We run inspection and guard services for industrial sites. We need our own quadcopter with a gimbal camera, to watch fences and plant by day and night.

1. Volume: 150 aircraft a year.
2. Size class: 1000 mm between opposite rotor axes. Take-off mass: 7 kg.
3. One hour's hover on one charge with the camera head fitted, at 620 W. Our chargers suit 22.2 V batteries.
4. Climbs and gusts: allow for 40 N of lift at each rotor.
5. The camera head holds a 10x day camera, a 640 x 480 thermal camera and a 1500 m laser rangefinder. It looks from level to straight down and 150 degrees to either side, turns at 100 degrees a second, and keeps the horizon level when the aircraft banks 40 degrees.
6. No part of the aircraft crosses the level line of sight within 60 degrees of the nose. The head stays 100 mm above the ground, however it points.
7. The heading must hold beside steel structures and power lines, where a compass wanders.
8. A guard changes the battery, the camera head or a damaged rotor unit by hand, without tools or rewiring.
9. Ready to fly, it stands no more than 550 mm high. Packed, the body with its landing gear and camera head goes into a case 700 x 650 x 550 mm inside.
10. It bears a level landing at four times its weight.
11. It works outdoors in light rain and strong sun.
12. Cost: 4,500 euros each without cameras, radios and battery, and 40,000 euros in all for tooling.
13. The maker is a small aircraft and instrument firm with a machine shop, printers and a paint booth. Outside suppliers offer castings, forgings, extrusions, sheet metal, plastic and composite mouldings, springs and circuit boards.

---

**An hour in the air decides the rotors**

Within the 1000 mm class I set the rotor axes 992 mm apart across the body, so neighbours are 701 mm apart. Propellers of 676 mm leave about 24 mm between tip circles. Six rotors on the same circle would be 496 mm apart and allow only 472 mm propellers. Their disc area falls from 1.44 to 1.05 m², and ideal hover power rises by 17 %. Four rotors stay.

The groups add up to about 8.2 kg, an estimate to be weighed. Ideal hover power is then 80^1.5 / √(2 x 1.2 x 1.44) = 385 W, so 620 W leaves 235 W for blade, motor and electronics losses, which isn't yet shown to be enough. A 22.2 V, 30 Ah battery would hold 666 Wh, which is 64 minutes to empty but only 58 with a tenth held back. The hour needs 620 / (0.9 x 22.2) = 31.03 Ah, so the battery has 31.5 Ah, or 699 Wh. The extra cell volume makes it 4.5 mm wider, not taller, as the dome is close above.

Each motor gets at most 155 W in hover. At 2,250 rpm that is no more than 0.66 N m, against 0.8 rated. At 40 N the torque doubles to about 1.32 N m, against a 1.5 peak. The motors drive directly, without gears. The folding carbon blades are bought in balanced pairs, rated to 5,000 rpm.

**A rotor unit that a guard can change**

A folding arm would pack well, but its wires run through the hinge, so a damaged one means rewiring. I make each arm plug in. A spigot sits 40 mm deep in a socket, a collar with an M42 x 1.5 thread draws it home in four turns, and a floating connector inside carries power and signal. Arms for clockwise rotors have their key on the opposite side, so the two hands can't be exchanged.

The arm is 35 x 1 mm tube. At the outer clamp's face, 40 N x 372 mm = 14.9 N m gives 17 MPa. Even tripled at a hole, that is far below the yield of 6061-T6. Carbon tube would save about 0.09 kg over all four arms. The cost aim keeps aluminium, which also takes the drilled joints.

**A metal frame inside a cheap skin**

Two clamps 24 mm apart hold each root tube, so 40 N at the rotor becomes 40 x 399 / 24 = 665 N at the outer clamp. I don't want that force in a plastic shell. It goes into two 1.5 mm aluminium plates, 39 mm apart, with the clamps bolted between them. The upper plate surrounds the battery and stiffens the frame against twisting.

The hull keeps weather out and carries only light parts, such as the dome, masts and antennas. It rests on the four sockets through O-rings. Composite lay-up would be lighter, but costs hand work on every aircraft. An injection mould for a 320 mm bowl with four stubs would take much of the tooling money. Rotationally moulded nylon, 2.2 mm thick, suits 150 a year. The dome is vacuum-formed ASA on a printed rim. It turns 18 degrees to lock, and a sprung button holds it. Under its edge a gutter catches rain from the vents.

**Seeing past the aircraft**

The camera head hangs under the belly. Two axes would let the horizon tilt in a bank, so there are three. The roll drive sits behind the ball and a yoke reaches round to its sides, which keeps the front free. Geared servos would add backlash to a zoomed picture, so each axis has a direct torque motor of 0.06 N m rated and 0.15 peak.

Reaching 100 degrees a second in 0.1 s takes 17.5 rad/s². With moments of inertia estimated from the masses:
- Pitch: 0.0007 kg m² needs 0.012 N m.
- Roll: 0.0013 kg m² needs 0.023 N m.
- Yaw: at most 0.0026 kg m² needs 0.045 N m.

All axes share one housing, end shield and hollow shaft, with bearings 16 mm apart. In level flight the most loaded bearing is the front one in roll: 6.3 N x 78 / 16 = 31 N, which is light for a 6800.

Four silicone balls carry the head. Posts with washers hold the plate if a ball tears. A ring on an M33 x 1 thread releases the head, and spring pins make the electrical joint.

The long video antennas would reach below camera height and stand about 50 degrees from the nose if they were in front. They go at the rear, and the short control antennas in front.

**Heading without a compass**

Two satellite antennas on masts, 374 mm apart, give the heading. The masts fold outward for packing. A folding head would pass through the rotor discs, so a spring plunger locks each mast upright.

**Legs for a hard landing**

Two bows of 8 x 6 mm bar each make two legs. Four times the weight puts 80 N on each foot, 207 mm outside its mount. The 16.6 N m on about 45 mm³ gives 370 MPa. 6061 would bend, so the bows are 7075-T6.

**Shapes that follow the volume**

- Plates, clamps, cradle and battery tray are laser cut, with bends where needed, so they need no dies.
- The parts of the arm joints, the release and the gimbal drives are turned, with most holes made in jigs.
- The yaw arm, ball rear and mast brackets are investment cast in A356. Their shapes would waste much bar, and they need only wax dies.
- Pods, covers, mast heads and the ball's front are printed in resin and painted against the sun.

Motors, controllers, cameras, radios, bearings and connectors are bought.

**Wires that turn with the axes**

Power and signal leads run inside the arms. In the gimbal they run through the hollow shafts, from board to board. The yaw lead lies in an open spiral that takes up the twist. Power and data leads enter the electronic units with keyed plugs. The power board needs varnish, which isn't in the model yet.

**Building it and opening it again**

The frame, with electronics and leg mounts, is built on the bench and lowered through the hull's 280 mm hatch. The root tubes go in through the stubs, and the clamps are tightened. Legs, damped mount, gimbal, masts, arms and propellers follow, then battery and dome. The sockets aren't bonded to the hull, so roots and frame come out again for repair.

**Check against the brief**

- Volume: not shown. The processes suit 150 a year, but the shop's hours for each aircraft have to be added up.
- Class: met, 992 mm.
- Mass 7 kg: missed, at about 8.2 kg. Aluminium and thick plastic are the price of the cost aim. The full hour adds to it, as 31.5 Ah weighs 0.13 kg more than 30 Ah. Does the buyer accept this? A dearer composite hull and a lighter frame would win back only part of it, as the present two weigh about 1 kg together.
- One hour at 620 W: met by a new battery, with 0.9 x 699 / 620 = 1.015 hours, or 61 minutes, and a tenth still held back. The hover power is still to be tested, at the full mass and before the battery is ordered: this capacity has only about 9 W to spare, and the dome leaves only about 2.5 mm above the pack. If hover takes more, the mass must fall or the dome rise.
- 40 N a rotor: met in the arm's strength. The lift isn't shown on a low battery, as 3,200 rpm takes 3,200 / 170 = 18.8 V before losses. Work out the voltage under load, and choose a motor with more rpm per volt if it falls short. The arm's first bending mode is estimated near 50 Hz, which the rotors pass at 3,000 rpm in a climb. Measure it on the first aircraft. Stiffer arms would only bring it nearer the 75 Hz at which the two blades pass an arm in hover, so each rotor is balanced on its own motor, to grade G 6.3, with tape on its blades and hub, as the shaking could otherwise cost control in flight. For about 0.17 kg of blades, hub and motor bell, that leaves 0.17 x 0.0063 x 314 = 0.34 N at 3,000 rpm. Resonance may multiply this some thirty times, so run the first aircraft tied down, up to the 3,200 rpm that 40 N takes, before it flies.
- Sensors: met by the chosen modules, with 10x, 640 x 480 and 1500 m.
- Pointing: met, with 90 degrees of pitch, 170 of yaw and 52 of roll each way. Further roll would bring the side caps to the yaw drum. Speed is met by the torques above.
- Clear view: met. The front legs stand about 75 degrees from the nose. Further round, the rear legs and the long antennas also cross the picture. The skid tips show about 25 degrees below level.
- Ground clearance: met, 117 mm at full roll and 125 mm level.
- Heading: to be tested beside steel.
- Changes by hand: met in the layout, by the dome's button, the head's ring and the arm's collar.
- Size: met, 500 mm high. Packed with masts folded, the body is 600 x 546 x 490 mm.
- Landing: to be tested. On both skids the bows bear it, at 370 MPa against a yield of about 500, but they tilt their mounts, which load the 1.5 mm deck. Work out its stress there first, and add doubler plates if it yields. On one skid the stress doubles and the bows bend, which would take a deeper bar to cure.
- Rain and sun: to be tested.
- Cost: not costed, neither the aircraft nor the tooling. Both have to be priced. The moulded hull, aluminium tubes, printed covers and shared gimbal drive serve it.

The model below can't be released until the open sums, tests and prices are settled, the balanced rotors have passed their run tied down and the buyer has answered on the mass.

design.py (build123d, millimetres) builds the pieces and their assembly, and ends with product, the parts list, where each made piece names the folder of its shop programs. Its other words: bodies: what moves as one, the first standing still; joins: how the copies of a body hold; joints: a tree, each at 0 in the pose drawn; stops: copies that meet at the end of a range; springs: their two ends; cables: drawn only; order: each copy with the way it comes from, and how far; show: about six seconds of the product at work; yearly: how many are made in a year; spec: the ratings, loads, sizes and flows of such a product; drives: what moves each axis; tools: tool points with their payload; balances: it walks, flies, swims or balances. Part 1 of 5:

FILE: design.py
"""Surveillance quadcopter of the 1000 mm class, with a three-axis ball gimbal. The nose points to -y."""

import functools
import math

from build123d import *


# ---- Skeleton. Heights in the body are measured from the level of the arms, places on an arm from the body's axis.
ARM_Z = 364.5
ARM_ANGLES = (315, 45, 135, 225)
ROTOR_R = 496
BALL_Y, BALL_Z = -11, 186.5
YAW_RANGE, PITCH_RANGE = 170, 90
ROLL_RANGE = 52  # a little further, the side caps would meet the yaw drum

HULL_WALL = 2.2
BELLY_Z, BELLY_R, RIM_Z = -37.5, 89.5, 36.5
HULL_ARCS = [(129, 25), (28, 65), (55.5, 50)]  # radius and angle, from the flat of the belly up
STUB_D, STUB_TIP_D, STUB_TAPER, STUB_END, STUB_BLEND = 45, 43.6, (204, 216), 243, 14
HATCH_R = 140
VENT_Z, VENT_HALF, VENT_RAMP = 30.5, 67, 6
VENT_ANGLES = (0, 180, 270)
BAYONET_GAP_R, BAYONET_GAP_HALF, BAYONET_GAP_DEPTH = 144.5, 56, 2.5
LOCK_W, LOCK_NOTCH_W, LOCK_SILL_Z, LOCK_SPAN_Z, LOCK_FRONT, LOCK_RAIL_T = 16, 16.4, 28.5, (31, 37.3), 152.3, 2.2
LOCK_TOOTH, LOCK_TOOTH_Z, LOCK_TRAVEL, LOCK_BOSS, LOCK_SHOULDER, LOCK_INSERT = (148.2, 150.8), 29.3, 3.2, (6, 2), (2.5, 5), (3, 4)
LOCK_SPRING_D, LOCK_SPRING_WIRE, LOCK_SPRING_L, LOCK_SPRING_X = 3, 0.35, 8.5, 5.4  # 11 long when free; the two press with 4.5 N
GUTTER_R, GUTTER_Z, GUTTER_T, GUTTER_WALL, GUTTER_TOP, GUTTER_GAP = 134.6, 27.6, 1.2, 1.2, 34, 0.1
SWITCH_HOLE, SWITCH_THREAD, SWITCH_PITCH, SWITCH_SEAT, SWITCH_BACK = 7.2, 7, 0.75, -HULL_WALL - 0.45, -14
GROMMET_HOLE, GROMMET_Y = 10, 30
DOME_WALL, DOME_APEX, DOME_TOP, DOME_EDGE_Z = 1.3, 103, 102, 37.5
DOME_ARCS = [(185, -30), (283, -13), (4, -42)]
LIP_R, LIP_WALL, LIP_Z, LAND_R, LAND_Z, LAND_TOP, BOND_GAP = 139.4, 2, 31.4, 142.6, 38.4, 42.4, 0.15
TOE_R, TOE_W, TOE_TOP, TOE_RAMP, TOE_ANGLES, BAYONET_TURN = 143.4, 16, 34.2, (5, 1.2), (54, 144, 234, 324), 18
STOP_LUG_W, STOP_LUG_R, SHELF_SIZE = 8, 143, (18, 22, 2)
GASKET_R, GASKET_T = (140, 143.5), 3
TURRET_D, TURRET_H, TURRET_WALL, TURRET_SEAL_T = 37, 22.5, 1.8, 1
TURRET_FOOT_D, TURRET_FOOT_H = 4.4, 0.7  # the screws clamp three feet, which leave the seal this thick
TURRET_Z = DOME_TOP + TURRET_FOOT_H
EYE_X, EYE_Z, EYE_D, EYE_Y = 6.6, 10.5, 10, -13
SENSOR_SIZE, SENSOR_Y, SENSOR_SCREW_Z = (24, 16, 12), -3, 14
TURRET_SCREWS, TURRET_LEAD_D, TURRET_LEAD_Y = [(-9, 10.5), (9, 10.5), (0, -13.8)], 7, 9

PLATE_T, DECK_R, DECK_HALF, DECK_NOTCH = 1.5, 128, 113, [(30, 76), (62, 140)]
RING_R, RING_HALF, RING_OPENING, RING_WINDOW = 134, 106, [(84, 20), (49, 58), (49, 95)], (112, 24, 28)  # a quarter of the opening; a window's place and size
CLAMP_AT, CLAMP_T, CLAMP_H, CLAMP_W, CLAMP_BOLT, CLAMP_SLIT = (97, 121), 6, 19.5, 48, 20.5, 1.2
DECK_TOP = -CLAMP_H
DECK_Z = DECK_TOP - PLATE_T
TUBE_D, TUBE_WALL = 35, 1
ROOT_TUBE, CLAMP_KEY, ROOT_KEY_SLOT, KEY_WAY_D = (91, 210), (3, 1.2), (3.1, 11), 4
CLINCH_HOLE = 4.2
TRAY_Z, TRAY_W, TRAY_POSTS = -5, 96, [(x, y) for x in (-36, 36) for y in (-66, 66)]
TRAY_T, TRAY_STOP_W, TRAY_STOP_H, TRAY_BEND_R = 2, 36, 12, 2
BATTERY_SIZE, CUSHION_SIZE, CUSHION_X = (94.5, 186, 69), (14, 122, 2), 36
BATTERY_PLAY = 1.5  # at each end
TRAY_TOP = TRAY_Z + TRAY_T
BATTERY_Z = TRAY_TOP + CUSHION_SIZE[2]
STRAP_W, STRAP_T, STRAP_Y = 20, 1, 42
BOARD_SIZE, BOARD_T, BOARD_X, BOARD_Z = (58, 80), 2, 82, DECK_TOP + 6.5
BOARD_HOLES = [(x, side * y) for x, y in ((-24, 20), (24, 35)) for side in (-1, 1)]
MAIN_SOCKET_AT, MAIN_PITCH, MAIN_HOLE, WIRE_HOLE = (-11, 0), 11, 5.2, 2.2
ARM_OUTLETS = [((-12.5, -35), (0, -1, 0)), ((-12.5, 35), (0, 1, 0)), ((-24, 33), (-1, 0, 0)), ((-24, -33), (-1, 0, 0))]  # each arm's socket, and the way that it faces
OUTLET_SIZE, OUTLET_PITCH = (14, 6.2, 8), 7
HEADERS, HEADER_PEG_D = {"autopilot": (-24.5, -8.5), "radio": (-24.5, 12.5), "gimbal": (-24.5, 3.2)}, 3  # the gimbal's is a Micro-Fit 3.0, with a peg
VIDEO_RADIO, CONTROL_RADIO = ((-82, 22), (56, 40, 15)), ((-82, -22), (50, 32, 12))  # place and size
RTK_RECEIVER, JAM_FILTER = ((0, 58), (54, 36, 10)), ((0, -58), (54, 36, 10))
UNITS = {"Video radio": VIDEO_RADIO, "Control radio": CONTROL_RADIO, "Satellite receiver": RTK_RECEIVER, "Anti-jam unit": JAM_FILTER}
UNIT_SCREW_X, UNIT_FLOOR = 18, 5
DOME_SOCKET, DOME_CONTACT_H, DOME_PINS = ((0, 122), (16, 12, 8.5)), 7, (4, 2.54)  # place and size; count and pitch
AUTOPILOT_SIZE, AUTOPILOT_PADS, PAD_T = (54, 54, 9), 45, 3

# ---- Arm joint. Turned profiles are lists of diameter and length.
SOCKET_AT, SPIGOT_AT, COLLAR_AT = 190, 215, 244
COLLAR_THREAD, COLLAR_PITCH, COLLAR_TURNS = 42, 1.5, 4
SOCKET_THREAD_Z, COLLAR_THREAD_Z = (59, 65), (5, 11)
SOCKET_D, SOCKET_RELIEF = 39, (39.9, 56, 59)  # the relief holds an O-ring 39 x 1.5, whose drag locks the collar
SOCKET_OUT = [(38.2, 0), (SOCKET_D, 0.4), (SOCKET_D, 53), (COLLAR_THREAD, 53), (COLLAR_THREAD, 64), (40, 65)]
SOCKET_GROOVE, CLOCK_Z, CLOCK_SCREW_L = (36.9, 47, 49), 14, 8  # for an O-ring 36 x 1.5; the screw that clocks socket, root tube and receptacle
SOCKET_IN = [(36, 0), (35.2, 0.4), (35.2, 20), (28, 20), (28, 22), (35, 22), (35, 64), (36.2, 65)]
SPIGOT_GROOVE = (32.6, 31, 33)  # for an O-ring 32 x 1.5
SPIGOT_OUT = [(34.15, 0), (34.93, 0.7), (34.93, 40), (39.5, 40), (39.5, 43), (32.8, 43), (32.8, 65.5), (31.8, 66)]
PLUG_L, PLUG_PIN_Z = 10, 5
SPIGOT_IN = [(32.6, 0), (32, 0.3), (32, PLUG_L), (31.4, PLUG_L), (31.4, 29), (28.6, 30.5), (28.6, 66)]
KEY_AT, KEY_SLOT_W, KEY_TIP_R = 234, 3.1, 16.3
TUBE_SCREW_AT, TUBE_SCREW_ANGLES = 272, (45, 135, 225, 315)
COLLAR_D, COLLAR_RELIEF = 47, (42.4, 11, 14)
COLLAR_OUT = [(46, 0), (COLLAR_D, 0.5), (COLLAR_D, 14), (38, 19)]
COLLAR_IN = [(43, 0), (42.4, 0.3), (42.4, 5), (COLLAR_THREAD, 5), (COLLAR_THREAD, 14), (35.4, 14), (35.4, 19)]
FLUTES, FLUTE_D, FLUTE_DEPTH, FLUTE_FROM = 16, 3, 0.8, 3.5
ARM_TUBE = (258, 455)

# ---- Pod and motor, measured from the rotor's axis
POD_D, POD_TOP, POD_TOP_D, POD_WALL, POD_MOUTH_D, POD_EDGE_R = 94, 27, 88, 1.5, 78.5, 3.5
POD_BOTTOM, POD_SLANT, POD_WAIST_Z = -33.5, 6, -5
NECK_D, NECK_TAPER, NECK_TIP_D, NECK_END, NECK_BORE, NECK_BLEND = 47, (-77, -94), 37, -98, 35.3, 1.2
COVER_D, COVER_T, COVER_SUNK, POD_HATCH_D, COVER_SCREW_R = 72, 3.2, 1.8, 58, 32.5
SEAT_FROM, SEAT_TOP, SEAT_T, SEAT_KEY_X = -65, 3, 3.5, -55
SEAT_OUT = [(31.8, 0), (32.8, 0.5), (32.8, 24), (34.8, 24), (34.8, 26), (33, 26), (33, 92)]
SEAT_IN = [(29.6, 0), (29, 0.3), (29, 23)]
SEAT_LEAD_D, SEAT_LEAD_Z, SEAT_EYE_D = 13.75, -7.5, 14
MOTOR_D, MOTOR_H, MOTOR_CONE_D, MOTOR_BOLTS, PROP_BOLTS, MOTOR_PILOT_D = 76, 33, 46, 30, 18, 6
ESC_SIZE, ESC_SCREW_X, ESC_EAR_T, ESC_SIGNAL, ESC_PHASE_Z = (38, 26, 11), 22.5, 2, (9.7, -9.5), -8

# ---- Propeller
HUB_Z = SEAT_TOP + MOTOR_H
HUB_T, HUB_GAP, HUB_W, HUB_END_D, PIVOT_X = 4, 4, 23, 17, 30
HUB_BOLT_HOLE, HUB_BOSS_D, HUB_STOP, HUB_STOP_Y, HUB_WINDOW = 3.2, 5.4, (7, 3.4), 7, (17, 9, 7)
PIVOT_D, SHIM_D, SHIM_T, ROOT_W, ROOT_T, FOLD = 5, 15, 0.25, 16, 3.3, 90
BLADE_SPRING = (5.3, 14, 0.3, 0.6)  # 1.05 high when free; squeezed to 0.45 under the blade, it presses with 40 N
PROP_R, PROP_TURNS = 338, (90, 93.5, 90, 93.5)
# Blade rows: radius, trailing edge, leading edge, thickness, thickness at the edges, pitch angle, camber.
BLADE_ROWS = [(40, -8, 8, ROOT_T, ROOT_T, 0, 0), (47, -9.5, 12, 3.3, 2.2, 0.5, 0), (66, -12, 24, 3.3, 1.3, 6, 0.4), (90, -14, 38, 3.2, 0.9, 13, 1.2),
              (150, -12.5, 35, 2.8, 0.9, 12.5, 1.3), (230, -9.5, 29, 2.3, 0.9, 9.5, 1.1), (318, -6, 21, 1.8, 0.9, 7.5, 0.7), (PROP_R, 1, 19, 1.5, 0.9, 7, 0.4)]

# ---- Masts
MAST_PIVOT = (166.5, 0, 11)
MAST_OUT, MAST_BACK, MAST_FOLD = 10.5, 12, 90
ROD_D, ROD_WALL, ROD_SPAN, SLEEVE_D, SLEEVE_SPAN, MOUNT_FROM = 8, 1, (17, 106), 12, (9.6, 28), 91
TONGUE_W, TONGUE_R, JAW_T, MAST_WASHER, MAST_BUSH = 7, 5, 4.5, (2.7, 6, 0.5), (2.7, 6, 2)
MAST_SPRING = (2.7, 6, 0.5)  # DIN 137, as pressed
INDEX_R, INDEX_PIN_D, INDEX_HOLE, INDEX_STROKE, INDEX_THREAD, INDEX_PITCH = 5.6, 2, 2.03, 3.5, 4, 0.5  # the plunger that locks a mast upright
FOOT_OUT = [(4.8, -4.2), (8.4, -2.4), (9.7, 0), (SLEEVE_D, 2.5), (SLEEVE_D, SLEEVE_SPAN[1] - 0.4), (SLEEVE_D - 0.8, SLEEVE_SPAN[1])]
FOOT_BORE, FOOT_WAY_D, FOOT_WAY_TO, INSERT_D = ROD_D + 0.2, 6, 12.5, 4
SHIELD_T, SHIELD_GAP, SHIELD_HALF, SHIELD_Z = 2.5, 0.05, 19, (-8, 19, 28)
SHIELD_SCREWS = [(-12.6, 22.5), (12.6, 22.5), (0, -1)]
MAST_LEAD_D, MAST_LEAD_FROM, MAST_LEAD_HOLE, LEAD_BUSH = 5.1, 14.5, (0, 22), (4, 5, 3)
HEAD_D, HEAD_Z, HEAD_AHEAD, HEAD_WALL = 60, 121.5, 18, 1.5
HEAD_FOOT_D, HEAD_BAND, HEAD_H, HEAD_CROWN_D = 36, (4.5, 11), 14, 36
MOUNT_W, MOUNT_T, MOUNT_Y, MOUNT_SCREW_Y = 18, 2, (-13, 27), (-8, 4)
LAMP_W = 9
PATCH_BOARD, PATCH = (48, 1.2), (34, 6)  # diameter and height

BOW_Y, BOW_Z, BOW_SECTION, BOW_EDGE_R = 68.5, 322.5, (8, 6), 2.5
BOW_PATH = [90, (112, -53), 136, (40, -22), 62, (190, -15), 32]  # straights, and bends as radius and angle
SKID_Z, SKID_D, SKID_L, SKID_SLEEVE_D, SKID_SLEEVE = 7, 10, 542, 12, (-74.5, 93.5)
TEE_W, TEE_T, TEE_H, TEE_EDGE_R, TEE_BOLTS = 14, 11, 34.5, 5, (0, 11.5, 25.5)
TEE_SHOULDER = 7.5  # the post is square below this
LEG_MOUNT_X, LEG_MOUNT_D, LEG_THREAD, LEG_PIN_Y = 83, 14, 3, 5
LEG_SLOT_W, LEG_SLOT_DEPTH, DOWEL_D, DOWEL_L, DOWEL_HOLE, DOWEL_Z = 6.2, 14.8, 5, 13, 5.1, 4
LEG_MOUNT_OUT = [(13.4, 0), (LEG_MOUNT_D, 0.3), (LEG_MOUNT_D, 31.4), (13.2, 31.8)]
KNOB_OUT = [(1.6, 0), (2.4, 2), (11.2, 2), (12, 2.4), (12, 4.8), (11.2, 5.2), (LEG_THREAD, 5.2), (LEG_THREAD, 12.2), (2.4, 12.5)]
KNOB_THREAD_TO = 6.6
ANTENNA_AT, ANTENNA_ASIDE, ANTENNA_SIDES = 168, 5.5, (1, -1, 1, -1)
ANTENNA_BASE_D, ANTENNA_BASE_Z, ANTENNA_BASE_H = 14, -31, 12
SMA_THREAD, SMA_PITCH = 6.35, 0.706  # SMA: 1/4-36 UNS

# ---- Gimbal mount
CRADLE_Z, CRADLE_T, CRADLE_BEND_R, CRADLE_ANGLE = 299.5, 2, 2, 78
CRADLE_TOP = 326.5
CRADLE_SIDE, CRADLE_STRAP_W, CRADLE_FLAT, CRADLE_TAB, CRADLE_HOLE_D, CRADLE_SCREW_R = 60, 16, 47, 13, 39, 65
DAMPER_XY, DAMPER_HOLE, DAMPER_D, DAMPER_H = 19, 7, 14, 12.5
DAMPER_PLATE_Z = CRADLE_Z + CRADLE_T + DAMPER_H
RETAINER_XY, RETAINER_L, RETAINER_HOLE, RETAINER_WASHER = (31, 9), 18, 7, (3.2, 9, 0.8)  # posts that leave the damped plate 1.5 mm of travel
BOX_SIZE, BOX_SCREW_X = (50, 22, 8), 21
RELEASE_THREAD, RELEASE_PITCH, RELEASE_TURNS, RELEASE_SCREW_R, RELEASE_KEY_Y = 33, 1, 6, 11, -10.5
RELEASE_D, RELEASE_Z, RELEASE_THREAD_Z, RELEASE_RELIEF = 36, 279, (8.5, 13.5), (33.4, 13.5, 16.5)
RELEASE_OUT = [(35.2, 0), (RELEASE_D, 0.4), (RELEASE_D, 19), (34, 20)]
RELEASE_IN = [(34, 0), (33.4, 0.3), (33.4, 8.5), (RELEASE_THREAD, 8.5), (RELEASE_THREAD, 16.5), (27.8, 16.5), (27.2, 16.8), (27.2, 20)]
RELEASE_FLUTES, RELEASE_FLUTE_DEPTH, RELEASE_FLUTE_TO = 28, 0.4, 12
COUPLING_OUT, COUPLING_RELIEF = [(RELEASE_THREAD, 0), (RELEASE_THREAD, 6.4), (31.8, 7)], (31.4, 0, 1.5)
COUPLING_IN = [(9, 0), (9, 2.5), (26, 2.5), (26, 6.6), (26.8, 7)]
NECK_OUT, NECK_GROOVE = [(25.15, 0), (25.95, 0.4), (25.95, 3), (31.4, 3), (31.4, 5), (27, 5), (27, 23), (26, 23.5)], (24.8, 6, 8)  # for an O-ring 24 x 1.5, whose drag locks the ring
NECK_BORE_D, NECK_KEY_DEPTH, NECK_THREAD_L = 16.5, 5, 5
CONTACT_D, CONTACT_PINS, CONTACT_PITCH, CONTACT_PIN_L = 12, (5, 2), 2, 2  # two rows of five pins

# ---- Gimbal drive, the same on all three axes, measured from the back of its housing
HOUSING_D, HOUSING_STEP, HOUSING_BOLTS, HOUSING_THREAD_L = 34, 23, 30, 6.5
HOUSING_OUT = [(33.4, 0), (HOUSING_D, 0.3), (HOUSING_D, HOUSING_STEP), (22, HOUSING_STEP), (22, 27.2), (21.4, 27.5)]
HOUSING_IN = [(26.6, 0), (26, 0.3), (26, 12), (25, 12), (25, 22), (17, 22), (17, 22.5), (19.03, 22.5), (19.03, 27.2), (19.63, 27.5)]
END_SHIELD_OUT = [(25.96, 3), (25.96, 11.8), (25.56, 12)]
END_SHIELD_IN = [(24.2, 3), (24.2, 6.2), (19.63, 6.2), (19.03, 6.5), (19.03, 11.5), (17, 11.5), (17, 12)]
WINDING_R, WINDING_ANGLES, WINDING_HOLE = 11.2, (240, 270, 300), 1.2
NOTCH_W, NOTCH_DEPTH, KEY_NOTCH_DEPTH = 4, 8, 3.2
FLANGE_Z, FLANGE_BACK, SHAFT_BORE, PILOT_D = 31.5, 28, 6.5, 9
SHAFT_OUT = [(9.4, 3.4), (9.97, 3.7), (9.97, 27.5), (12.4, 27.5), (12.4, FLANGE_BACK), (32.2, FLANGE_BACK), (32.2, FLANGE_Z), (8.95, FLANGE_Z), (8.95, 32.7), (8.35, 33)]
CLIP_GROOVE, CLIP_LUG = (9.6, 4.9, 6), 3.3  # DIN 471, 10 mm
PRELOAD_SPRING = (10.2, 12.8, 0.2, 0.7)  # 0.9 high when free; squeezed to 0.5 behind the rear bearing, it presses with 24 N
FLANGE_HOLES = [(x, y) for x in (-8, 8) for y in (-4.5, 4.5)]
BEARING_Z, BEARING_W, STATOR_Z = (6.5, 22.5), 5, (12, 22)  # one bearing on each side of the motor
DRIVE_BOARD_D, DRIVE_BOARD_HOLE, DRIVE_BOARD_Z, DRIVE_SOCKET_Y = 25.8, 7, (2, 3), 6.5
STOP_PIN_D, STOP_PIN_L, PIN_HOLE, PIN_R, PIN_DEPTH = 2, 8, 1.98, 14.25, 3.5
STOP_ANGLES = ((180,), (-61, 61), (-99, 99))  # the housing's pins for yaw, roll and pitch; the shaft's pin meets them 1 to 2 degrees past the range

# ---- Gimbal links and ball
YAW_BACK, ROLL_BACK, PITCH_BACK = 255, 87.5, 70
CUP_BORE, YAW_DRUM_D, YAW_DRUM_Z = 34.6, 38, (251.5, 278.5)
ROLL_DRUM_D, ROLL_DRUM_END_D, ROLL_DRUM_Y, ROLL_DRUM_BORE = 46, 38.5, (62.5, 79, 91.5), 42
STRUT_W, STRUT_T, STRUT_LINE, STRUT_GROOVE = 16, 6, [(10, 251.4), (40, 235), (65, 209)], 3
YOKE_H, YOKE_R, YOKE_PAD, YOKE_END_X, YOKE_END_Y, YOKE_BLEND = 17, (62.5, 67), 15, 63.5, (22, 32), 3.5
YOKE_GROOVE, YOKE_SCREW_Y, YOKE_SCREW_Z, YOKE_THREAD_L = (3, 2.3), 26.5, 5, 8
CAP_D, CAP_Z, TAB_T = (37.5, 43), (-3, 11), 3
BALL_R, BALL_WALL, BALL_SIDE, BALL_FACE, BALL_CHIN, CHIN_ANGLE = 61, 2, 47, 44, 50.5, 31.5
BALL_REAR_WALL, BALL_BOSS, BENCH_POST_D, POST_THREAD_L = 1.5, (5.6, 6), 7, 5
CHEEK_CUP_D, CHEEK_SCREW_R, CHEEK_SEAT = (36, 40), 33.5, 1.3
BALL_SCREWS, BALL_SCREW_SEAT, BALL_SCREW_NOTCH = [(x, z) for x in (-38, 38) for z in (-40, 40)], 10, 5.2
DAY_WINDOW, THERMAL_WINDOW, GLASS_T = (-20.5, 36), (24, 32), 1.5  # x and diameter
RANGE_EYES, RANGE_Y = [(-7, -37, 25), (10.5, -36, 22)], -26  # x, z and diameter
BENCH_Y, BENCH_T, BENCH_POSTS = 14, 2, [(-22, 30), (22, 30), (-30, -30), (30, -30)]
CAMERA_SCREWS = [(-20.5, -9), (-20.5, 9), (24, -7), (24, 7), (-8, -36), (11, -36)]
ZOOM_BODY, THERMAL_BODY, FINDER_BODY, FINDER_AT, LENS_FRONT = (29, 34, 29), (21, 11, 21), (34, 36, 20), (1.5, -35), -40
PROCESSOR_SIZE, PROCESSOR_SCREWS, PROCESSOR_LIFT = (44, 44, 6), [(0, -19), (0, 19)], 4
PROCESSOR_SOCKETS = [(2, z) for z in (7.5, 2.5, -2.5, -7.5)]  # for the gimbal's lead, the zoom camera, the thermal camera and the rangefinder

# ---- Loom
MAIN_LEAD, POWER_LEAD, PHASE_LEAD, DATA_LEAD, COAX, CORE, WINDING_LEAD = 5, 3.4, 2, 1.4, 1.4, 1.1, 0.6
BEND = 3.4  # radius of a bend, in diameters
LOW_Z, MIDDLE_Z, UPPER_Z, HIGH_Z, UNDER_Z = -17.6, -14.4, -12.7, -11, -26.5
PLUG_KEY, COAX_PLUG_D, PLUG_GRIP = (1.5, 0.5), 3.5, 0.02
WAYS = {"Two-way plug": 2, "Three-way plug": 3, "Four-way plug": 4, "Six-way plug": 6}
# Each kind of plug: width, height, and length in and out of its socket. None fits a socket of another kind
PLUG_SIZES = {**{name: (1.25 * (ways + 1), 3.2, 3, 2) for name, ways in WAYS.items()}, "Supply plug": (6.9, 4.6, 5, 4), "Power plug": (12.4, 4.6, 5, 4), "Phase plug": (11, 5, 5, 4),
              "Flat plug": (10, 4, 1, 0.2), "Coax plug": (COAX_PLUG_D, COAX_PLUG_D, 3, 2)}

CLEAR = {2: 2.4, 2.5: 2.9, 3: 3.4, 4: 4.5}  # clearance holes
SUNK = {2: 4.5, 2.5: 5.6, 3: 6.7}  # heads of ISO 10642
PITCH = {2: 0.4, 2.5: 0.45, 3: 0.5, 4: 0.7}
TAPPING_PILOT, TAPPING_CLEAR, TAPPING_HEAD = 1.9, 2.5, 4.6
BOTTOM = (Align.CENTER, Align.CENTER, Align.MIN)
TOP = (Align.CENTER, Align.CENTER, Align.MAX)
UP, DOWN, FLIP = Vector(0, 0, 1), Vector(0, 0, -1), Rot(180, 0, 0)
AFT, FORE, RIGHT, LEFT = (0, 1, 0), (0, -1, 0), (1, 0, 0), (-1, 0, 0)


# ---------------------------------------------------------------- shared geometry

def polar(r, angle):
    return r * math.cos(math.radians(angle)), r * math.sin(math.radians(angle))


def circle_of(d, count=4, start=45):
    return [polar(d / 2, start + k * 360 / count) for k in range(count)]


def turned_by(point, angle):
    return tuple(Vector(*point).rotate(Axis.Z, angle))[:2]


def facing(point, way, x=None):
    """A place whose z points that way."""
    return Location(Plane(Vector(*point), x_dir=x, z_dir=Vector(*way)))


def outline(points, plane=Plane.XY):
    """A closed sketch through points; a third number rounds that corner."""
    with BuildSketch(plane) as sketch:
        Polygon(*[p[:2] for p in points], align=None)
        for p in points:
            if len(p) > 2:
                fillet(sketch.vertices().sort_by_distance(p[:2])[0], p[2])
    return sketch.sketch


def profile(outside, inside=None):
    """The half section of a round piece, from diameters and lengths."""
    inside = inside or [(0, outside[0][1]), (0, outside[-1][1])]
    return outline([(d / 2, z) for d, z in [*outside, *inside[::-1]]], Plane.XZ)


def band(inner, outer, z0, z1):
    return profile([(outer, z0), (outer, z1)], [(inner, z0), (inner, z1)])


def chain(start, heading, steps, aside=0):
    """Tangent straights and arcs, as the start, middle and end of each; aside moves them to their left."""
    here, spans = Vector(*start), []
    for step in steps:
        left = Vector(*polar(1, heading + 90))
        if isinstance(step, tuple):
            radius = math.copysign(step[0], step[1])
            centre = here + left * radius
            spans.append([centre + Vector(*polar(radius - aside, heading - 90 + step[1] * t)) for t in (0, 0.5, 1)])
            heading += step[1]
            here = centre + Vector(*polar(radius, heading - 90))
        else:
            ahead = Vector(*polar(step, heading))
            spans.append([here + left * aside + ahead * t for t in (0, 0.5, 1)])
            here += ahead
    return spans


def draw_chain(steps, spans):
    for step, span in zip(steps, spans):
        start, middle, end = ((p.X, p.Y) for p in span)
        if isinstance(step, tuple):
            ThreePointArc(start, middle, end)
        else:
            Line(start, end)


def bore(places, d, depth, sunk=0):
    """Holes that run down from each place, countersunk if need be."""
    with Locations(*places):
        Cylinder(d / 2, depth, align=TOP, mode=Mode.SUBTRACT)
        if sunk:
            Cone(d / 2, sunk / 2, (sunk - d) / 2, align=TOP, mode=Mode.SUBTRACT)


def tapped(places, d, length):
    """Blind threads, with the core hole running on for three pitches."""
    bore(places, d, length)
    bore(places, d - PITCH[d], length + 3 * PITCH[d])


def radial(z, angle, r):
    return facing((*polar(r, angle), z), (*polar(1, angle), 0))


# ---------------------------------------------------------------- hull and dome

HULL_SIDE = chain((BELLY_R, BELLY_Z), 0, HULL_ARCS)
HULL_R, FLANK_R = HULL_SIDE[2][0].X, HULL_ARCS[2][0]


def on_flank(y, z, out=0):
    """The place on the hull's right side at y and z, looking outward."""
    rise = math.degrees(math.asin(z / FLANK_R))
    r = HULL_R - FLANK_R + polar(FLANK_R, rise)[0]
    round_by = math.degrees(math.asin(y / r))
    way = Vector(*polar(polar(1, rise)[0], round_by), z / FLANK_R)
    return facing(Vector(*polar(r, round_by), z) + way * out, way)


def lens(inset):
    """The hull's body of revolution, smaller all round by inset."""
    fine = [(radius, angle / n) for (radius, angle), n in zip(HULL_ARCS, (5, 5, 5)) for _ in range(n)]
    spans = chain((BELLY_R, BELLY_Z), 0, fine, inset)
    points = [spans[0][0], *(span[2] for span in spans)]
    with BuildPart() as body:
        with BuildSketch(Plane.XZ):
            with BuildLine():
                Spline(*points, tangents=[(1, 0), polar(1, sum(angle for _, angle in HULL_ARCS))])
                Polyline(points[-1], (0, points[-1].Y), (0, points[0].Y), points[0])
            make_face()
        revolve(axis=Axis.Z)
    return body.part.rotate(Axis.Z, 90)


@functools.cache
def hull_body(inset):
    d, tip = STUB_D - 2 * inset, STUB_TIP_D - 2 * inset
    with BuildPart() as stub:
        revolve(profile([(d, BELLY_R), (d, STUB_TAPER[0]), (tip, STUB_TAPER[1]), (tip, STUB_END - inset)]), Axis.Z)
    core = lens(inset)
    with BuildPart() as body:
        add(core)
        with Locations(*[Rot(0, 0, a) * Rot(0, 90, 0) * Rot(0, 0, 180) for a in ARM_ANGLES]):
            add(stub.part)
        fillet([e for e in body.edges(Select.NEW) if e.geom_type == GeomType.BSPLINE], STUB_BLEND + inset)
        split(bisect_by=Plane.XY.offset(RIM_Z - inset), keep=Keep.BOTTOM)
    return body.part


BOTH_SIDES = (Rot(0, 0, 0), Rot(0, 0, 180))
MAST_WAY = Vector(math.tan(math.radians(MAST_OUT)), math.tan(math.radians(MAST_BACK)), 1).normalized()
MAST_LEAD_START = Vector(MAST_PIVOT) + MAST_WAY * MAST_LEAD_FROM
MAST_LEAD_WAY = (on_flank(*MAST_LEAD_HOLE).position - MAST_LEAD_START).normalized()
SWITCH_PLACE = Rot(0, 0, 90) * on_flank(0, 0)
ANTENNAS = [turned_by((ANTENNA_AT, side * ANTENNA_ASIDE), a) for a, side in zip(ARM_ANGLES, ANTENNA_SIDES)]
LEG_MOUNTS = [(x, y) for y in (-BOW_Y, BOW_Y) for x in (-LEG_MOUNT_X, LEG_MOUNT_X)]
LEG_PINS = [(x, y - math.copysign(LEG_PIN_Y, y)) for x, y in LEG_MOUNTS]
CRADLE_SCREWS = circle_of(2 * CRADLE_SCREW_R)
SHIELD_PLACES = [side * on_flank(y, z) for side in BOTH_SIDES for y, z in SHIELD_SCREWS]
# Drilled holes of the hull: the place on its skin, and the diameter
HULL_HOLES = [*[(facing((x, y, BELLY_Z), DOWN), LEG_MOUNT_D + 0.5) for x, y in LEG_MOUNTS], *[(facing((x, y, BELLY_Z), DOWN), 6) for x, y in CRADLE_SCREWS],
              (facing((0, GROMMET_Y, BELLY_Z), DOWN), GROMMET_HOLE), (SWITCH_PLACE, SWITCH_HOLE),
              *[(facing((x, y, -STUB_D / 2), DOWN), ANTENNA_BASE_D + 0.25) for x, y in ANTENNAS],
              *[(place, INSERT_D) for place in SHIELD_PLACES], *[(side * on_flank(*MAST_LEAD_HOLE), 7) for side in BOTH_SIDES],
              *[(radial(0, a, STUB_END), SOCKET_D + 0.25) for a in ARM_ANGLES]]
HULL_HOLE_DEPTH = 9


def make_hull():
    skin, room = hull_body(0), hull_body(HULL_WALL)
    vent = [(-VENT_HALF, VENT_Z), (VENT_HALF, VENT_Z), (VENT_HALF + VENT_RAMP + 1, RIM_Z + 1), (-VENT_HALF - VENT_RAMP - 1, RIM_Z + 1)]
    with BuildPart() as hull:
        add(skin)
        add(room, mode=Mode.SUBTRACT)
        bore([Pos(0, 0, RIM_Z + 1)], 2 * HATCH_R, HULL_WALL + 2)
        for angle in VENT_ANGLES:
            extrude(outline(vent, Plane.YZ.offset(DECK_R - 20)).rotate(Axis.Z, angle), HULL_R - DECK_R + 20, dir=(*polar(1, angle), 0), mode=Mode.SUBTRACT)
        with BuildSketch(Plane.XY.offset(RIM_Z + 1)):
            Circle(BAYONET_GAP_R)
            Rectangle(2 * BAYONET_GAP_HALF, HULL_R, align=(Align.CENTER, Align.MIN), mode=Mode.INTERSECT)
        extrude(amount=-BAYONET_GAP_DEPTH - 1, mode=Mode.SUBTRACT)
        with Locations((0, -LOCK_FRONT, LOCK_SILL_Z)):
            Box(LOCK_NOTCH_W, 20, 10, align=BOTTOM, mode=Mode.SUBTRACT)
        for size in {d for _, d in HULL_HOLES}:
            bore([place * Pos(0, 0, 3) for place, d in HULL_HOLES if d == size], size, HULL_HOLE_DEPTH + 3)
    return hull.part


def dome_body(inset):
    spans = chain((0, DOME_APEX), 0, DOME_ARCS, -inset)
    edge = spans[-1][2]
    skirt = edge + Vector(*polar(12, sum(angle for _, angle in DOME_ARCS)))
    with BuildPart() as body:
        with BuildSketch(Plane.XZ):
            with BuildLine():
                for span in spans:
                    ThreePointArc(*span)
                Polyline(edge, skirt, (0, skirt.Y), spans[0][0])
            make_face()
        revolve(axis=Axis.Z)
        split(bisect_by=Plane.XY.offset(DOME_TOP - inset), keep=Keep.BOTTOM)
    return body.part


DOME_HOLES = [*[(x, y, TAPPING_CLEAR) for x, y in TURRET_SCREWS], (0, TURRET_LEAD_Y, TURRET_LEAD_D)]


def make_dome():
    skin, room = dome_body(0), dome_body(DOME_WALL)
    with BuildPart() as dome:
        add(skin)
        add(room, mode=Mode.SUBTRACT)
        split(bisect_by=Plane.XY.offset(DOME_EDGE_Z), keep=Keep.TOP)
        for x, y, d in DOME_HOLES:
            bore([Pos(x, y, DOME_APEX)], d, 5)
    return dome.part


LOCK_Z, LOCK_BACK, LOCK_BOSS_R = sum(LOCK_SPAN_Z) / 2, LIP_R + LOCK_TRAVEL, LIP_R + LOCK_BOSS[1]
LOCK_SEAT = facing((0, -LOCK_BOSS_R, LOCK_Z), FORE)
LOCK_SPRINGS = [facing((x, -LIP_R, LOCK_Z), FORE) for x in (-LOCK_SPRING_X, LOCK_SPRING_X)]
LOCK_RAIL_X = LOCK_W / 2 + 0.3 + LOCK_RAIL_T / 2


def make_dome_rim():  # four toes turn in under the hull's flange, until a lug meets the end of the rear gap
    room, inner = dome_body(DOME_WALL + BOND_GAP), LIP_R - LIP_WALL
    with BuildPart() as toes:
        with BuildSketch(Plane.XY.offset(LIP_Z)):
            with PolarLocations(LIP_R, len(TOE_ANGLES), TOE_ANGLES[0]):
                Rectangle(12, TOE_W)
            Circle(TOE_R, mode=Mode.INTERSECT)
            Circle(LIP_R - 1, mode=Mode.SUBTRACT)
        extrude(amount=TOE_TOP - LIP_Z)
        ramp = outline([(-TOE_W / 2, TOE_TOP - TOE_RAMP[1]), (TOE_RAMP[0] - TOE_W / 2, TOE_TOP), (-TOE_W / 2, TOE_TOP)], Plane.YZ.offset(inner))
        for angle in TOE_ANGLES:
            extrude(ramp.rotate(Axis.Z, angle), TOE_R - inner + 1, dir=(*polar(1, angle), 0), mode=Mode.SUBTRACT)
    with BuildPart() as rim:
        revolve(band(2 * inner, 2 * LAND_R, LAND_Z, LAND_TOP), Axis.Z)
        add(room, mode=Mode.INTERSECT)
        revolve(band(2 * inner, 2 * LIP_R, LIP_Z, LAND_Z), Axis.Z)
        add(toes.part)
        with BuildSketch(Plane.XY.offset(LIP_Z)):
            with Locations((BAYONET_GAP_HALF - 0.1, 0)):
                Rectangle(STOP_LUG_W, HULL_R, align=(Align.MAX, Align.MIN))
            Circle(STOP_LUG_R, mode=Mode.INTERSECT)
            Circle(LIP_R - 1, mode=Mode.SUBTRACT)
        extrude(amount=LAND_Z - GASKET_T - LIP_Z)
        with Locations((0, inner + 0.5, LAND_Z)):  # shelf for the turret's contact
            Box(*SHELF_SIZE, align=(Align.CENTER, Align.MAX, Align.MIN))
        with Locations((0, -inner - 0.5, LIP_Z)):  # boss, spring seats and rails of the lock
            Box(LOCK_BOSS[0], LOCK_BOSS_R - inner - 0.5, LAND_Z - LIP_Z, align=(Align.CENTER, Align.MAX, Align.MIN))
            Box(2 * LOCK_RAIL_X, LIP_WALL - 0.5, LAND_Z - LIP_Z, align=(Align.CENTER, Align.MAX, Align.MIN))
            with GridLocations(2 * LOCK_RAIL_X, 0, 2, 1):
                Box(LOCK_RAIL_T, LOCK_TRAVEL + LIP_WALL + 2.5, LOCK_SPAN_Z[1] - LIP_Z, align=(Align.CENTER, Align.MAX, Align.MIN))
        bore([LOCK_SEAT], LOCK_INSERT[0], LOCK_INSERT[1] + 1)
    return rim.part


def make_gutter():  # a quarter of the channel under the dome's edge; it drains through the lock's notch and spills over the vents' sills, 3.5 mm below its rim
    wall = lambda z: HULL_R - FLANK_R + math.sqrt((FLANK_R - HULL_WALL - GUTTER_GAP) ** 2 - z ** 2)
    heel, floor = GUTTER_Z + GUTTER_T / 2, GUTTER_Z + GUTTER_T
    section = [(GUTTER_R, GUTTER_Z), (wall(heel), GUTTER_Z), (wall(heel), heel), (wall(floor), floor), (GUTTER_R + GUTTER_WALL, floor), (GUTTER_R + GUTTER_WALL, GUTTER_TOP), (GUTTER_R, GUTTER_TOP)]
    seam = math.degrees(GUTTER_GAP / GUTTER_R)
    with BuildPart() as gutter:
        revolve(outline(section, Plane.XZ).rotate(Axis.Z, seam / 2 - 45), Axis.Z, 90 - seam)
    return gutter.part


def make_dome_gasket():  # loads the bayonet and seals it between the vents
    with BuildPart() as gasket:
        with BuildSketch():
            Circle(GASKET_R[1])
            Circle(GASKET_R[0], mode=Mode.SUBTRACT)
            Rectangle(2 * LOCK_RAIL_X + LOCK_RAIL_T + 0.5, HULL_R, align=(Align.CENTER, Align.MAX), mode=Mode.SUBTRACT)
        extrude(amount=GASKET_T)
    return gasket.part


def make_dome_lock():  # a captive, sprung button: its tooth lies in a notch of the front vent, and the dome turns only while it is pushed in
    low, high = LOCK_SPAN_Z
    side = [(LOCK_BACK, low), (LOCK_BACK, high), (LOCK_FRONT - 2.5, high, 1.5), (LOCK_FRONT, low), (LOCK_TOOTH[1], low), (LOCK_TOOTH[1], LOCK_TOOTH_Z), (LOCK_TOOTH[0], LOCK_TOOTH_Z), (LOCK_TOOTH[0], low)]
    with BuildPart() as lock:
        extrude(outline([(-r, *rest) for r, *rest in side], Plane.YZ), LOCK_W / 2, both=True)
        with Locations((0, -LOCK_BOSS_R - LOCK_TRAVEL - 0.2, LOCK_Z)):
            Box(LOCK_BOSS[0] + 0.5, LOCK_W, LOCK_W, align=(Align.CENTER, Align.MIN, Align.CENTER), mode=Mode.SUBTRACT)
        bore([LOCK_SEAT * Pos(0, 0, LOCK_W)], LOCK_SHOULDER[0] + 0.2, LOCK_W)
        bore([LOCK_SEAT * Pos(0, 0, LOCK_W)], 4.3, LOCK_W - LOCK_SHOULDER[1])
        bore([place * FLIP for place in LOCK_SPRINGS], LOCK_SPRING_D + 0.2, LOCK_SPRING_L)
    return lock.part


def make_turret():
    r, room = TURRET_D / 2, TURRET_D / 2 - TURRET_WALL - 0.5
    with BuildPart() as turret:
        with BuildSketch(Plane.XZ):
            with BuildLine():
                Polyline((0, TURRET_H - TURRET_WALL), (room, TURRET_H - TURRET_WALL - 3), (room, 0), (r + 0.7, 0), (r, 3), (r - 0.5, TURRET_H - 3))
                TangentArc((0, TURRET_H), (r - 0.5, TURRET_H - 3), tangent=(1, 0))
                Line((0, TURRET_H), (0, TURRET_H - TURRET_WALL))
            make_face()
        revolve(axis=Axis.Z)
        with BuildSketch():
            Circle(room + 0.5)
            with Locations((0, SENSOR_Y)):
                Rectangle(SENSOR_SIZE[0], SENSOR_SIZE[1] + 0.6, mode=Mode.SUBTRACT)
            with Locations((0, TURRET_LEAD_Y)):
                Rectangle(TURRET_LEAD_D + 3, 14, mode=Mode.SUBTRACT)
        extrude(amount=TURRET_H - 4)
        with Locations((0, -r + 0.5, TURRET_H - 5)):
            Box(14, 4, 3)  # brow over the windows
        eyes = [facing((x, -r - 1, EYE_Z), (0, -1, 0)) for x in (-EYE_X, EYE_X)]
        bore(eyes, EYE_D + 1.5, r + 1 + EYE_Y - 1)
        bore(eyes, EYE_D + 0.2, r + 1 + EYE_Y)
        bore(eyes, EYE_D - 2, r)
        sides = [facing((s * (r - 1.2), SENSOR_Y, SENSOR_SCREW_Z), (s, 0, 0)) for s in (-1, 1)]
        bore(sides, CLEAR[2], 8, SUNK[2])
        bore([side * Pos(0, 0, 3) for side in sides], SUNK[2], 3)
        with Locations(*TURRET_SCREWS):
            Cylinder(TURRET_FOOT_D / 2, TURRET_FOOT_H, align=TOP)
        bore([facing((x, y, -TURRET_FOOT_H), DOWN) for x, y in TURRET_SCREWS], TAPPING_PILOT, 6)
    return turret.part


def make_turret_seal():
    with BuildPart() as seal:
        with BuildSketch():
            Circle(TURRET_D / 2)
            with Locations(*TURRET_SCREWS):
                Circle(TURRET_FOOT_D / 2 + 0.2, mode=Mode.SUBTRACT)
            with Locations((0, TURRET_LEAD_Y)):
                Circle(TURRET_LEAD_D / 2 + 0.25, mode=Mode.SUBTRACT)
        extrude(amount=TURRET_SEAL_T)
    return seal.part


# ---------------------------------------------------------------- frame

CLAMP_BOLTS = [turned_by((r, side), a) for a in ARM_ANGLES for r in CLAMP_AT for side in (-CLAMP_BOLT, CLAMP_BOLT)]
BOARD_POSTS = [(BOARD_X + x, y) for x, y in BOARD_HOLES]
UNIT_SCREWS = [(x + side, y) for (x, y), _ in UNITS.values() for side in (-UNIT_SCREW_X, UNIT_SCREW_X)]
DECK_WINDOWS = [((0, 0), 30, 30), ((BOARD_X + 3, 0), 38, 58), ((-82, 22), 22, 26), ((-82, -22), 22, 20),
                ((0, 58), 22, 24), ((0, -58), 22, 24), ((-41, 0), 16, 56), ((41, 0), 16, 56)]  # place, width and length


def make_deck():
    notch = outline([(*DECK_NOTCH[0], 10), DECK_NOTCH[1], (-DECK_NOTCH[1][0], DECK_NOTCH[1][1]), (-DECK_NOTCH[0][0], DECK_NOTCH[0][1], 10)])
    with BuildPart() as deck:
        with BuildSketch():
            Circle(DECK_R)
            Rectangle(2 * DECK_HALF, 2 * DECK_R + 2, mode=Mode.INTERSECT)
            for turn in (0, 180):
                add(notch, rotation=turn, mode=Mode.SUBTRACT)
            for place, w, h in DECK_WINDOWS:
                with Locations(place):
                    RectangleRounded(w, h, 6, mode=Mode.SUBTRACT)
            with Locations(*CLAMP_BOLTS, *BOARD_POSTS, *CRADLE_SCREWS, *UNIT_SCREWS, *TRAY_POSTS):
                Circle(CLINCH_HOLE / 2, mode=Mode.SUBTRACT)
            with Locations(*LEG_MOUNTS):
                Circle(CLEAR[4] / 2, mode=Mode.SUBTRACT)
            with Locations(*LEG_PINS):
                Circle(STOP_PIN_D / 2 + 0.05, mode=Mode.SUBTRACT)
        extrude(amount=PLATE_T)
    return deck.part


def make_frame_ring():  # a shear plate round the battery, which closes the frame against twisting
    half = [*[(x, -y) for x, y in RING_OPENING[::-1]], *RING_OPENING]
    opening = outline([(side * x, side * y, 5) for side in (1, -1) for x, y in half])
    with BuildPart() as ring:
        with BuildSketch():
            Circle(RING_R)
            Rectangle(2 * RING_HALF, 2 * RING_R + 2, mode=Mode.INTERSECT)
            add(opening, mode=Mode.SUBTRACT)
            with PolarLocations(RING_WINDOW[0], 4, 45):
                RectangleRounded(*RING_WINDOW[1:], 6, mode=Mode.SUBTRACT)
            with Locations(*CLAMP_BOLTS):
                Circle(CLEAR[3] / 2, mode=Mode.SUBTRACT)
        extrude(amount=PLATE_T)
    return ring.part


CLAMP_HOLES = [(facing((x, CLAMP_H, CLAMP_T / 2), (0, 1, 0)), 3.2, 2 * CLAMP_H) for x in (-CLAMP_BOLT, CLAMP_BOLT)]


def make_tube_clamp():
    with BuildPart() as clamp:
        with BuildSketch():
            RectangleRounded(CLAMP_W, 2 * CLAMP_H, 0.5)
            Circle(TUBE_D / 2, mode=Mode.SUBTRACT)
            Rectangle(CLAMP_W, CLAMP_SLIT, align=(Align.MIN, Align.CENTER), mode=Mode.SUBTRACT)
        extrude(amount=CLAMP_T)
        for place, size, depth in CLAMP_HOLES:
            bore([place], size, depth)
    return clamp.part


def make_keyed_clamp():  # the inner clamp: its key lies in the root tube's slot, and sets the rotor's axis upright
    plain = make_tube_clamp()
    with BuildPart() as clamp:
        add(plain)
        with Locations((0, TUBE_D / 2 - CLAMP_KEY[1])):
            Box(CLAMP_KEY[0], CLAMP_KEY[1] + 1, CLAMP_T, align=(Align.CENTER, Align.MIN, Align.MIN))
    return clamp.part


def tube(d, wall, length, holes=()):
    with BuildPart() as piece:
        with BuildSketch():
            Circle(d / 2)
            Circle(d / 2 - wall, mode=Mode.SUBTRACT)
        extrude(amount=length)
        for place, size, depth in holes:
            bore([place], size, depth)
    return piece.part


LEG_SCREW_AT, LEG_SCREW_ASIDE = turned_by((LEG_MOUNT_X, -BOW_Y), 45)
# The hole for the clocking screw, and the way for a key to the leg mount's screw
ROOT_HOLES = [(radial(SOCKET_AT + CLOCK_Z - ROOT_TUBE[0], 180, TUBE_D / 2), 3.1, 4), (facing((-TUBE_D / 2, LEG_SCREW_ASIDE, LEG_SCREW_AT - ROOT_TUBE[0]), LEFT), KEY_WAY_D, TUBE_D)]


def make_root_tube():
    plain, (width, length) = tube(TUBE_D, TUBE_WALL, ROOT_TUBE[1] - ROOT_TUBE[0], ROOT_HOLES), ROOT_KEY_SLOT
    with BuildPart() as root:
        add(plain)
        with BuildSketch(Plane.YZ):
            SlotOverall(2 * length, width, rotation=90)
        extrude(amount=-TUBE_D, mode=Mode.SUBTRACT)
    return root.part

TRAY_FLAT = BATTERY_SIZE[1] / 2 + BATTERY_PLAY - TRAY_BEND_R  # where the end stops begin to bend


def tray_floor():
    with BuildSketch() as floor:
        RectangleRounded(TRAY_W, 2 * TRAY_FLAT - 24, 6)
        Rectangle(TRAY_STOP_W, 2 * TRAY_FLAT)
        with GridLocations(TRAY_W, 2 * STRAP_Y, 2, 2):
            Rectangle(TRAY_W - BATTERY_SIZE[0], STRAP_W + 1, mode=Mode.SUBTRACT)
        with GridLocations(0, 52, 1, 3):
            RectangleRounded(57, 43, 8, mode=Mode.SUBTRACT)
    return floor.sketch


def bent_strip(start, steps, t, plane):
    """The side view of sheet that is t thick, to the left of a chain of straights and bends."""
    lower, upper = chain(start, 0, steps), chain(start, 0, steps, t)
    with BuildSketch(plane) as side:
        with BuildLine():
            draw_chain(steps * 2, lower + upper)
            Line(lower[0][0], upper[0][0])
            Line(lower[-1][2], upper[-1][2])
        make_face()
    return side.sketch


def make_battery_tray():
    with BuildPart() as tray:
        extrude(tray_floor(), TRAY_T)
        stop = extrude(bent_strip((TRAY_FLAT, 0), [(TRAY_BEND_R + TRAY_T, 90), TRAY_STOP_H], TRAY_T, Plane.YZ), TRAY_STOP_W / 2, both=True)
        mirror(stop, Plane.XZ)
        bore([Pos(x, y, TRAY_T) for x, y in TRAY_POSTS], CLEAR[2.5], TRAY_T, SUNK[2.5])
    return tray.part


MAIN_PINS = [(MAIN_SOCKET_AT[0], MAIN_SOCKET_AT[1] + side * MAIN_PITCH / 2) for side in (1, -1)]  # plus and minus
OUTLETS = [facing((*place, BOARD_T + OUTLET_SIZE[1] / 2), side, UP.cross(Vector(*side))) for place, side in ARM_OUTLETS]
OUTLET_PADS = [[tuple((outlet * Pos(side * OUTLET_PITCH / 2, 0)).position)[:2] for side in (1, -1)] for outlet in OUTLETS]  # plus and minus


def make_power_board():
    with BuildPart() as board:
        with BuildSketch():
            Rectangle(*BOARD_SIZE)
            with Locations(*BOARD_HOLES):
                Circle(1.6, mode=Mode.SUBTRACT)
            with Locations(*MAIN_PINS):
                Circle(MAIN_HOLE / 2, mode=Mode.SUBTRACT)
            with Locations(*[pad for pads in OUTLET_PADS for pad in pads]):
                Circle(WIRE_HOLE / 2, mode=Mode.SUBTRACT)
            with Locations(HEADERS["gimbal"]):
                Circle(HEADER_PEG_D / 2, mode=Mode.SUBTRACT)
        extrude(amount=BOARD_T)
    return board.part


# ---------------------------------------------------------------- arms

KEY_HOLE = radial(KEY_AT - SOCKET_AT, 180, SOCKET_D / 2)
CLOCK_HOLE, PLUG_PIN_HOLE = radial(CLOCK_Z, 180, SOCKET_D / 2), radial(PLUG_PIN_Z, 0, TUBE_D / 2)
SPIGOT_HOLES = [radial(TUBE_SCREW_AT - SPIGOT_AT, a, TUBE_D / 2) for a in TUBE_SCREW_ANGLES]
ARM_TUBE_HOLES = [*[(radial(TUBE_SCREW_AT - ARM_TUBE[0], a, TUBE_D / 2), 2.7, 4) for a in TUBE_SCREW_ANGLES],
                  (radial(ROTOR_R + SEAT_KEY_X - ARM_TUBE[0], 180, TUBE_D / 2), 3.1, 4)]
KEY_SLOT_L = KEY_AT - SPIGOT_AT + 1


def groove(sizes, to):
    """A turned groove, from its root diameter to one clear of the face that it is cut in."""
    d, z0, z1 = sizes
    revolve(band(min(d, to), max(d, to), z0, z1), Axis.Z, mode=Mode.SUBTRACT)


def make_arm_socket():
    with BuildPart() as socket:
        revolve(profile(SOCKET_OUT, SOCKET_IN), Axis.Z)
        groove(SOCKET_RELIEF, COLLAR_D)
        groove(SOCKET_GROOVE, COLLAR_D)
        bore([KEY_HOLE, CLOCK_HOLE], 3, 4)
    return socket.part


def make_arm_spigot():
    with BuildPart() as spigot:
        revolve(profile(SPIGOT_OUT, SPIGOT_IN), Axis.Z)
        groove(SPIGOT_GROOVE, COLLAR_D)
        with BuildSketch(Plane.YZ):
            SlotCenterToCenter(2 * KEY_SLOT_L, KEY_SLOT_W, rotation=90)
        extrude(amount=-TUBE_D, mode=Mode.SUBTRACT)
        bore(SPIGOT_HOLES, 2.5, 6)
        bore([PLUG_PIN_HOLE], PIN_HOLE, 4)
    return spigot.part


FLUTE_R = COLLAR_D / 2 + FLUTE_D / 2 - FLUTE_DEPTH


def make_arm_collar():
    with BuildPart() as collar:
        revolve(profile(COLLAR_OUT, COLLAR_IN), Axis.Z)
        groove(COLLAR_RELIEF, COLLAR_THREAD - 1)
        with BuildSketch(Plane.XY.offset(FLUTE_FROM)):
            with PolarLocations(FLUTE_R, FLUTES):
                Circle(FLUTE_D / 2)
        extrude(amount=COLLAR_OUT[-1][1], mode=Mode.SUBTRACT)
    return collar.part


def make_arm_tube():
    return tube(TUBE_D, TUBE_WALL, ARM_TUBE[1] - ARM_TUBE[0], ARM_TUBE_HOLES)


SEAT_SHOULDER = SEAT_FROM + SEAT_OUT[4][1]
SEAT_END = SEAT_FROM + SEAT_OUT[-1][1]
SEAT_UNDER = SEAT_TOP - SEAT_T
ESC_SCREWS = [(-ESC_SCREW_X, 0), (ESC_SCREW_X, 0)]


def make_motor_seat():
    with BuildPart() as seat:
        revolve(outline([(SEAT_FROM + x, d / 2) for d, x in [*SEAT_OUT, (0, SEAT_OUT[-1][1]), (0, SEAT_IN[-1][1]), *SEAT_IN[::-1]]]), Axis.X)
        for z, side in ((SEAT_TOP, Align.MIN), (SEAT_UNDER, Align.MAX)):
            with Locations((SEAT_SHOULDER, 0, z)):
                Box(POD_D, TUBE_D, TUBE_D, align=(Align.MIN, Align.CENTER, side), mode=Mode.SUBTRACT)
        bore([facing((SEAT_SHOULDER, 0, SEAT_LEAD_Z), (1, 0, 0))], SEAT_LEAD_D, 5)
        bore([Pos(0, 0, SEAT_TOP)], SEAT_EYE_D, SEAT_T)
        bore([facing((x, y, SEAT_UNDER), DOWN) for x, y in circle_of(MOTOR_BOLTS)], CLEAR[3], SEAT_T, SUNK[3])
        bore([Pos(x, y, SEAT_TOP) for x, y in ESC_SCREWS], 2.5, SEAT_T)
        bore([Pos(SEAT_KEY_X, 0, TUBE_D / 2)], 3, 5)
    return seat.part


POD_FLOOR = Pos(0, 0, POD_BOTTOM) * Rot(0, -POD_SLANT, 0)
COVER_SCREWS = circle_of(2 * COVER_SCREW_R, 3, 0)


def pod_barrel(inset):
    top, deep = POD_TOP - inset, 2 * POD_WAIST_Z - POD_TOP - 6
    with BuildPart() as barrel:
        with BuildSketch(Plane.XZ):
            with BuildLine():
                ThreePointArc((POD_TOP_D / 2 - inset, top), (POD_D / 2 - inset, POD_WAIST_Z), (POD_TOP_D / 2 - 1.2 - inset, deep))
                Polyline((POD_TOP_D / 2 - 1.2 - inset, deep), (0, deep), (0, top), (POD_TOP_D / 2 - inset, top))
            make_face()
        revolve(axis=Axis.Z)
        split(bisect_by=Plane(POD_FLOOR).offset(inset), keep=Keep.TOP)
        fillet([e for f in barrel.faces().filter_by(GeomType.PLANE) for e in f.edges()], POD_EDGE_R - inset)
    return barrel.part


def make_pod():
    skin, room = pod_barrel(0), pod_barrel(POD_WALL)
    neck = [(NECK_END, 0), (NECK_END, NECK_TIP_D / 2), (NECK_TAPER[1], NECK_TIP_D / 2, 10), (NECK_TAPER[0], NECK_D / 2, 20), (-POD_D / 4, NECK_D / 2), (-POD_D / 4, 0)]
    hollow = [(NECK_TAPER[1] + 8, 0), (NECK_TAPER[1] + 8, NECK_BORE / 2), (NECK_TAPER[0] + 3, NECK_D / 2 - POD_WALL), (-POD_D / 4, NECK_D / 2 - POD_WALL), (-POD_D / 4, 0)]
    with BuildPart() as pod:
        add(skin)
        revolve(outline(neck), Axis.X)
        fillet(pod.edges(Select.NEW).filter_by(GeomType.BSPLINE), NECK_BLEND)
        add(room, mode=Mode.SUBTRACT)
        revolve(outline(hollow), Axis.X, mode=Mode.SUBTRACT)
        with BuildSketch(Plane.YZ.offset(NECK_TAPER[0] + 3)):  # ribs that carry the pod on the tube
            with PolarLocations(NECK_D / 2 - 4, 6, 30):
                Rectangle(6, 2)
        extrude(amount=-POD_D / 2 - NECK_TAPER[0] - 3)
        bore([facing((NECK_END, 0, 0), (-1, 0, 0))], NECK_BORE, -NECK_END - POD_D / 4)
        bore([Pos(0, 0, POD_TOP + 1)], POD_MOUTH_D, POD_WALL + 2)
        with BuildSketch(Plane(POD_FLOOR).offset(1)):
            Circle(COVER_D / 2 + 2)
        extrude(amount=COVER_SUNK + 1)
        with Locations(*[POD_FLOOR * Pos(x, y, 2) for x, y in COVER_SCREWS]):
            Cylinder(3, 7, align=BOTTOM)
        under = POD_FLOOR * Rot(180, 0, 0) * Pos(0, 0, 1)
        bore([under], COVER_D + 0.4, COVER_SUNK + 1)
        bore([under], POD_HATCH_D, 10)
        bore([under * Pos(x, y) for x, y in COVER_SCREWS], TAPPING_PILOT, 11)
    return pod.part


def make_pod_cover():
    with BuildPart() as cover:
        revolve(profile([(COVER_D - 1.5, -COVER_T), (COVER_D, -COVER_T + 0.8), (COVER_D, 0)], [(4, -COVER_T), (4, -COVER_T + 1.4), (POD_HATCH_D, -COVER_T + 1.4), (POD_HATCH_D, 0)]), Axis.Z)
        with BuildSketch():
            with PolarLocations(18, 12):
                SlotOverall(15, 3.5)
        extrude(amount=-COVER_T, mode=Mode.SUBTRACT)
        holes = [facing((x, y, -COVER_T), DOWN) for x, y in COVER_SCREWS]
        bore(holes, TAPPING_CLEAR, COVER_T)
        bore(holes, TAPPING_HEAD, COVER_T - 1.3)
    return cover.part


# ---------------------------------------------------------------- propellers

HUB_STOPS = [(s * (PIVOT_X - ROOT_W / 2 - HUB_STOP[0] / 2), y) for s in (-1, 1) for y in (-HUB_STOP_Y, HUB_STOP_Y)]
HUB_PIVOTS = [(-PIVOT_X, 0), (PIVOT_X, 0)]


def hub_outline():
    lean = math.degrees(math.asin((HUB_W - HUB_END_D) / 2 / PIVOT_X))
    waist, end = Vector(*polar(HUB_W / 2, 90 - lean)), Vector(*polar(HUB_END_D / 2, 90 - lean)) + Vector(PIVOT_X, 0)
    with BuildSketch() as plan:
        with BuildLine():
            ThreePointArc((-waist.X, waist.Y), (0, HUB_W / 2), waist)
            Line(waist, end)
            ThreePointArc(end, (PIVOT_X + HUB_END_D / 2, 0), (end.X, -end.Y))
            Line((end.X, -end.Y), (waist.X, -waist.Y))
            ThreePointArc((waist.X, -waist.Y), (0, -HUB_W / 2), (-waist.X, -waist.Y))
            Line((-waist.X, -waist.Y), (-end.X, -end.Y))
            ThreePointArc((-end.X, -end.Y), (-PIVOT_X - HUB_END_D / 2, 0), (-end.X, end.Y))
            Line((-end.X, end.Y), (-waist.X, waist.Y))
        make_face()
        with GridLocations(2 * HUB_WINDOW[0], 0, 2, 1):
            RectangleRounded(*HUB_WINDOW[1:], 3, mode=Mode.SUBTRACT)
    return plan.sketch


def hub_posts():
    """The bosses that the hub screws clamp, and the ribs that stop the folded blades."""
    with BuildSketch(Plane.XY.offset(HUB_T)) as posts:
        with Locations(*circle_of(PROP_BOLTS)):
            Circle(HUB_BOSS_D / 2)
        with Locations(*HUB_STOPS):
            RectangleRounded(*HUB_STOP, 0.6)
    return posts.sketch
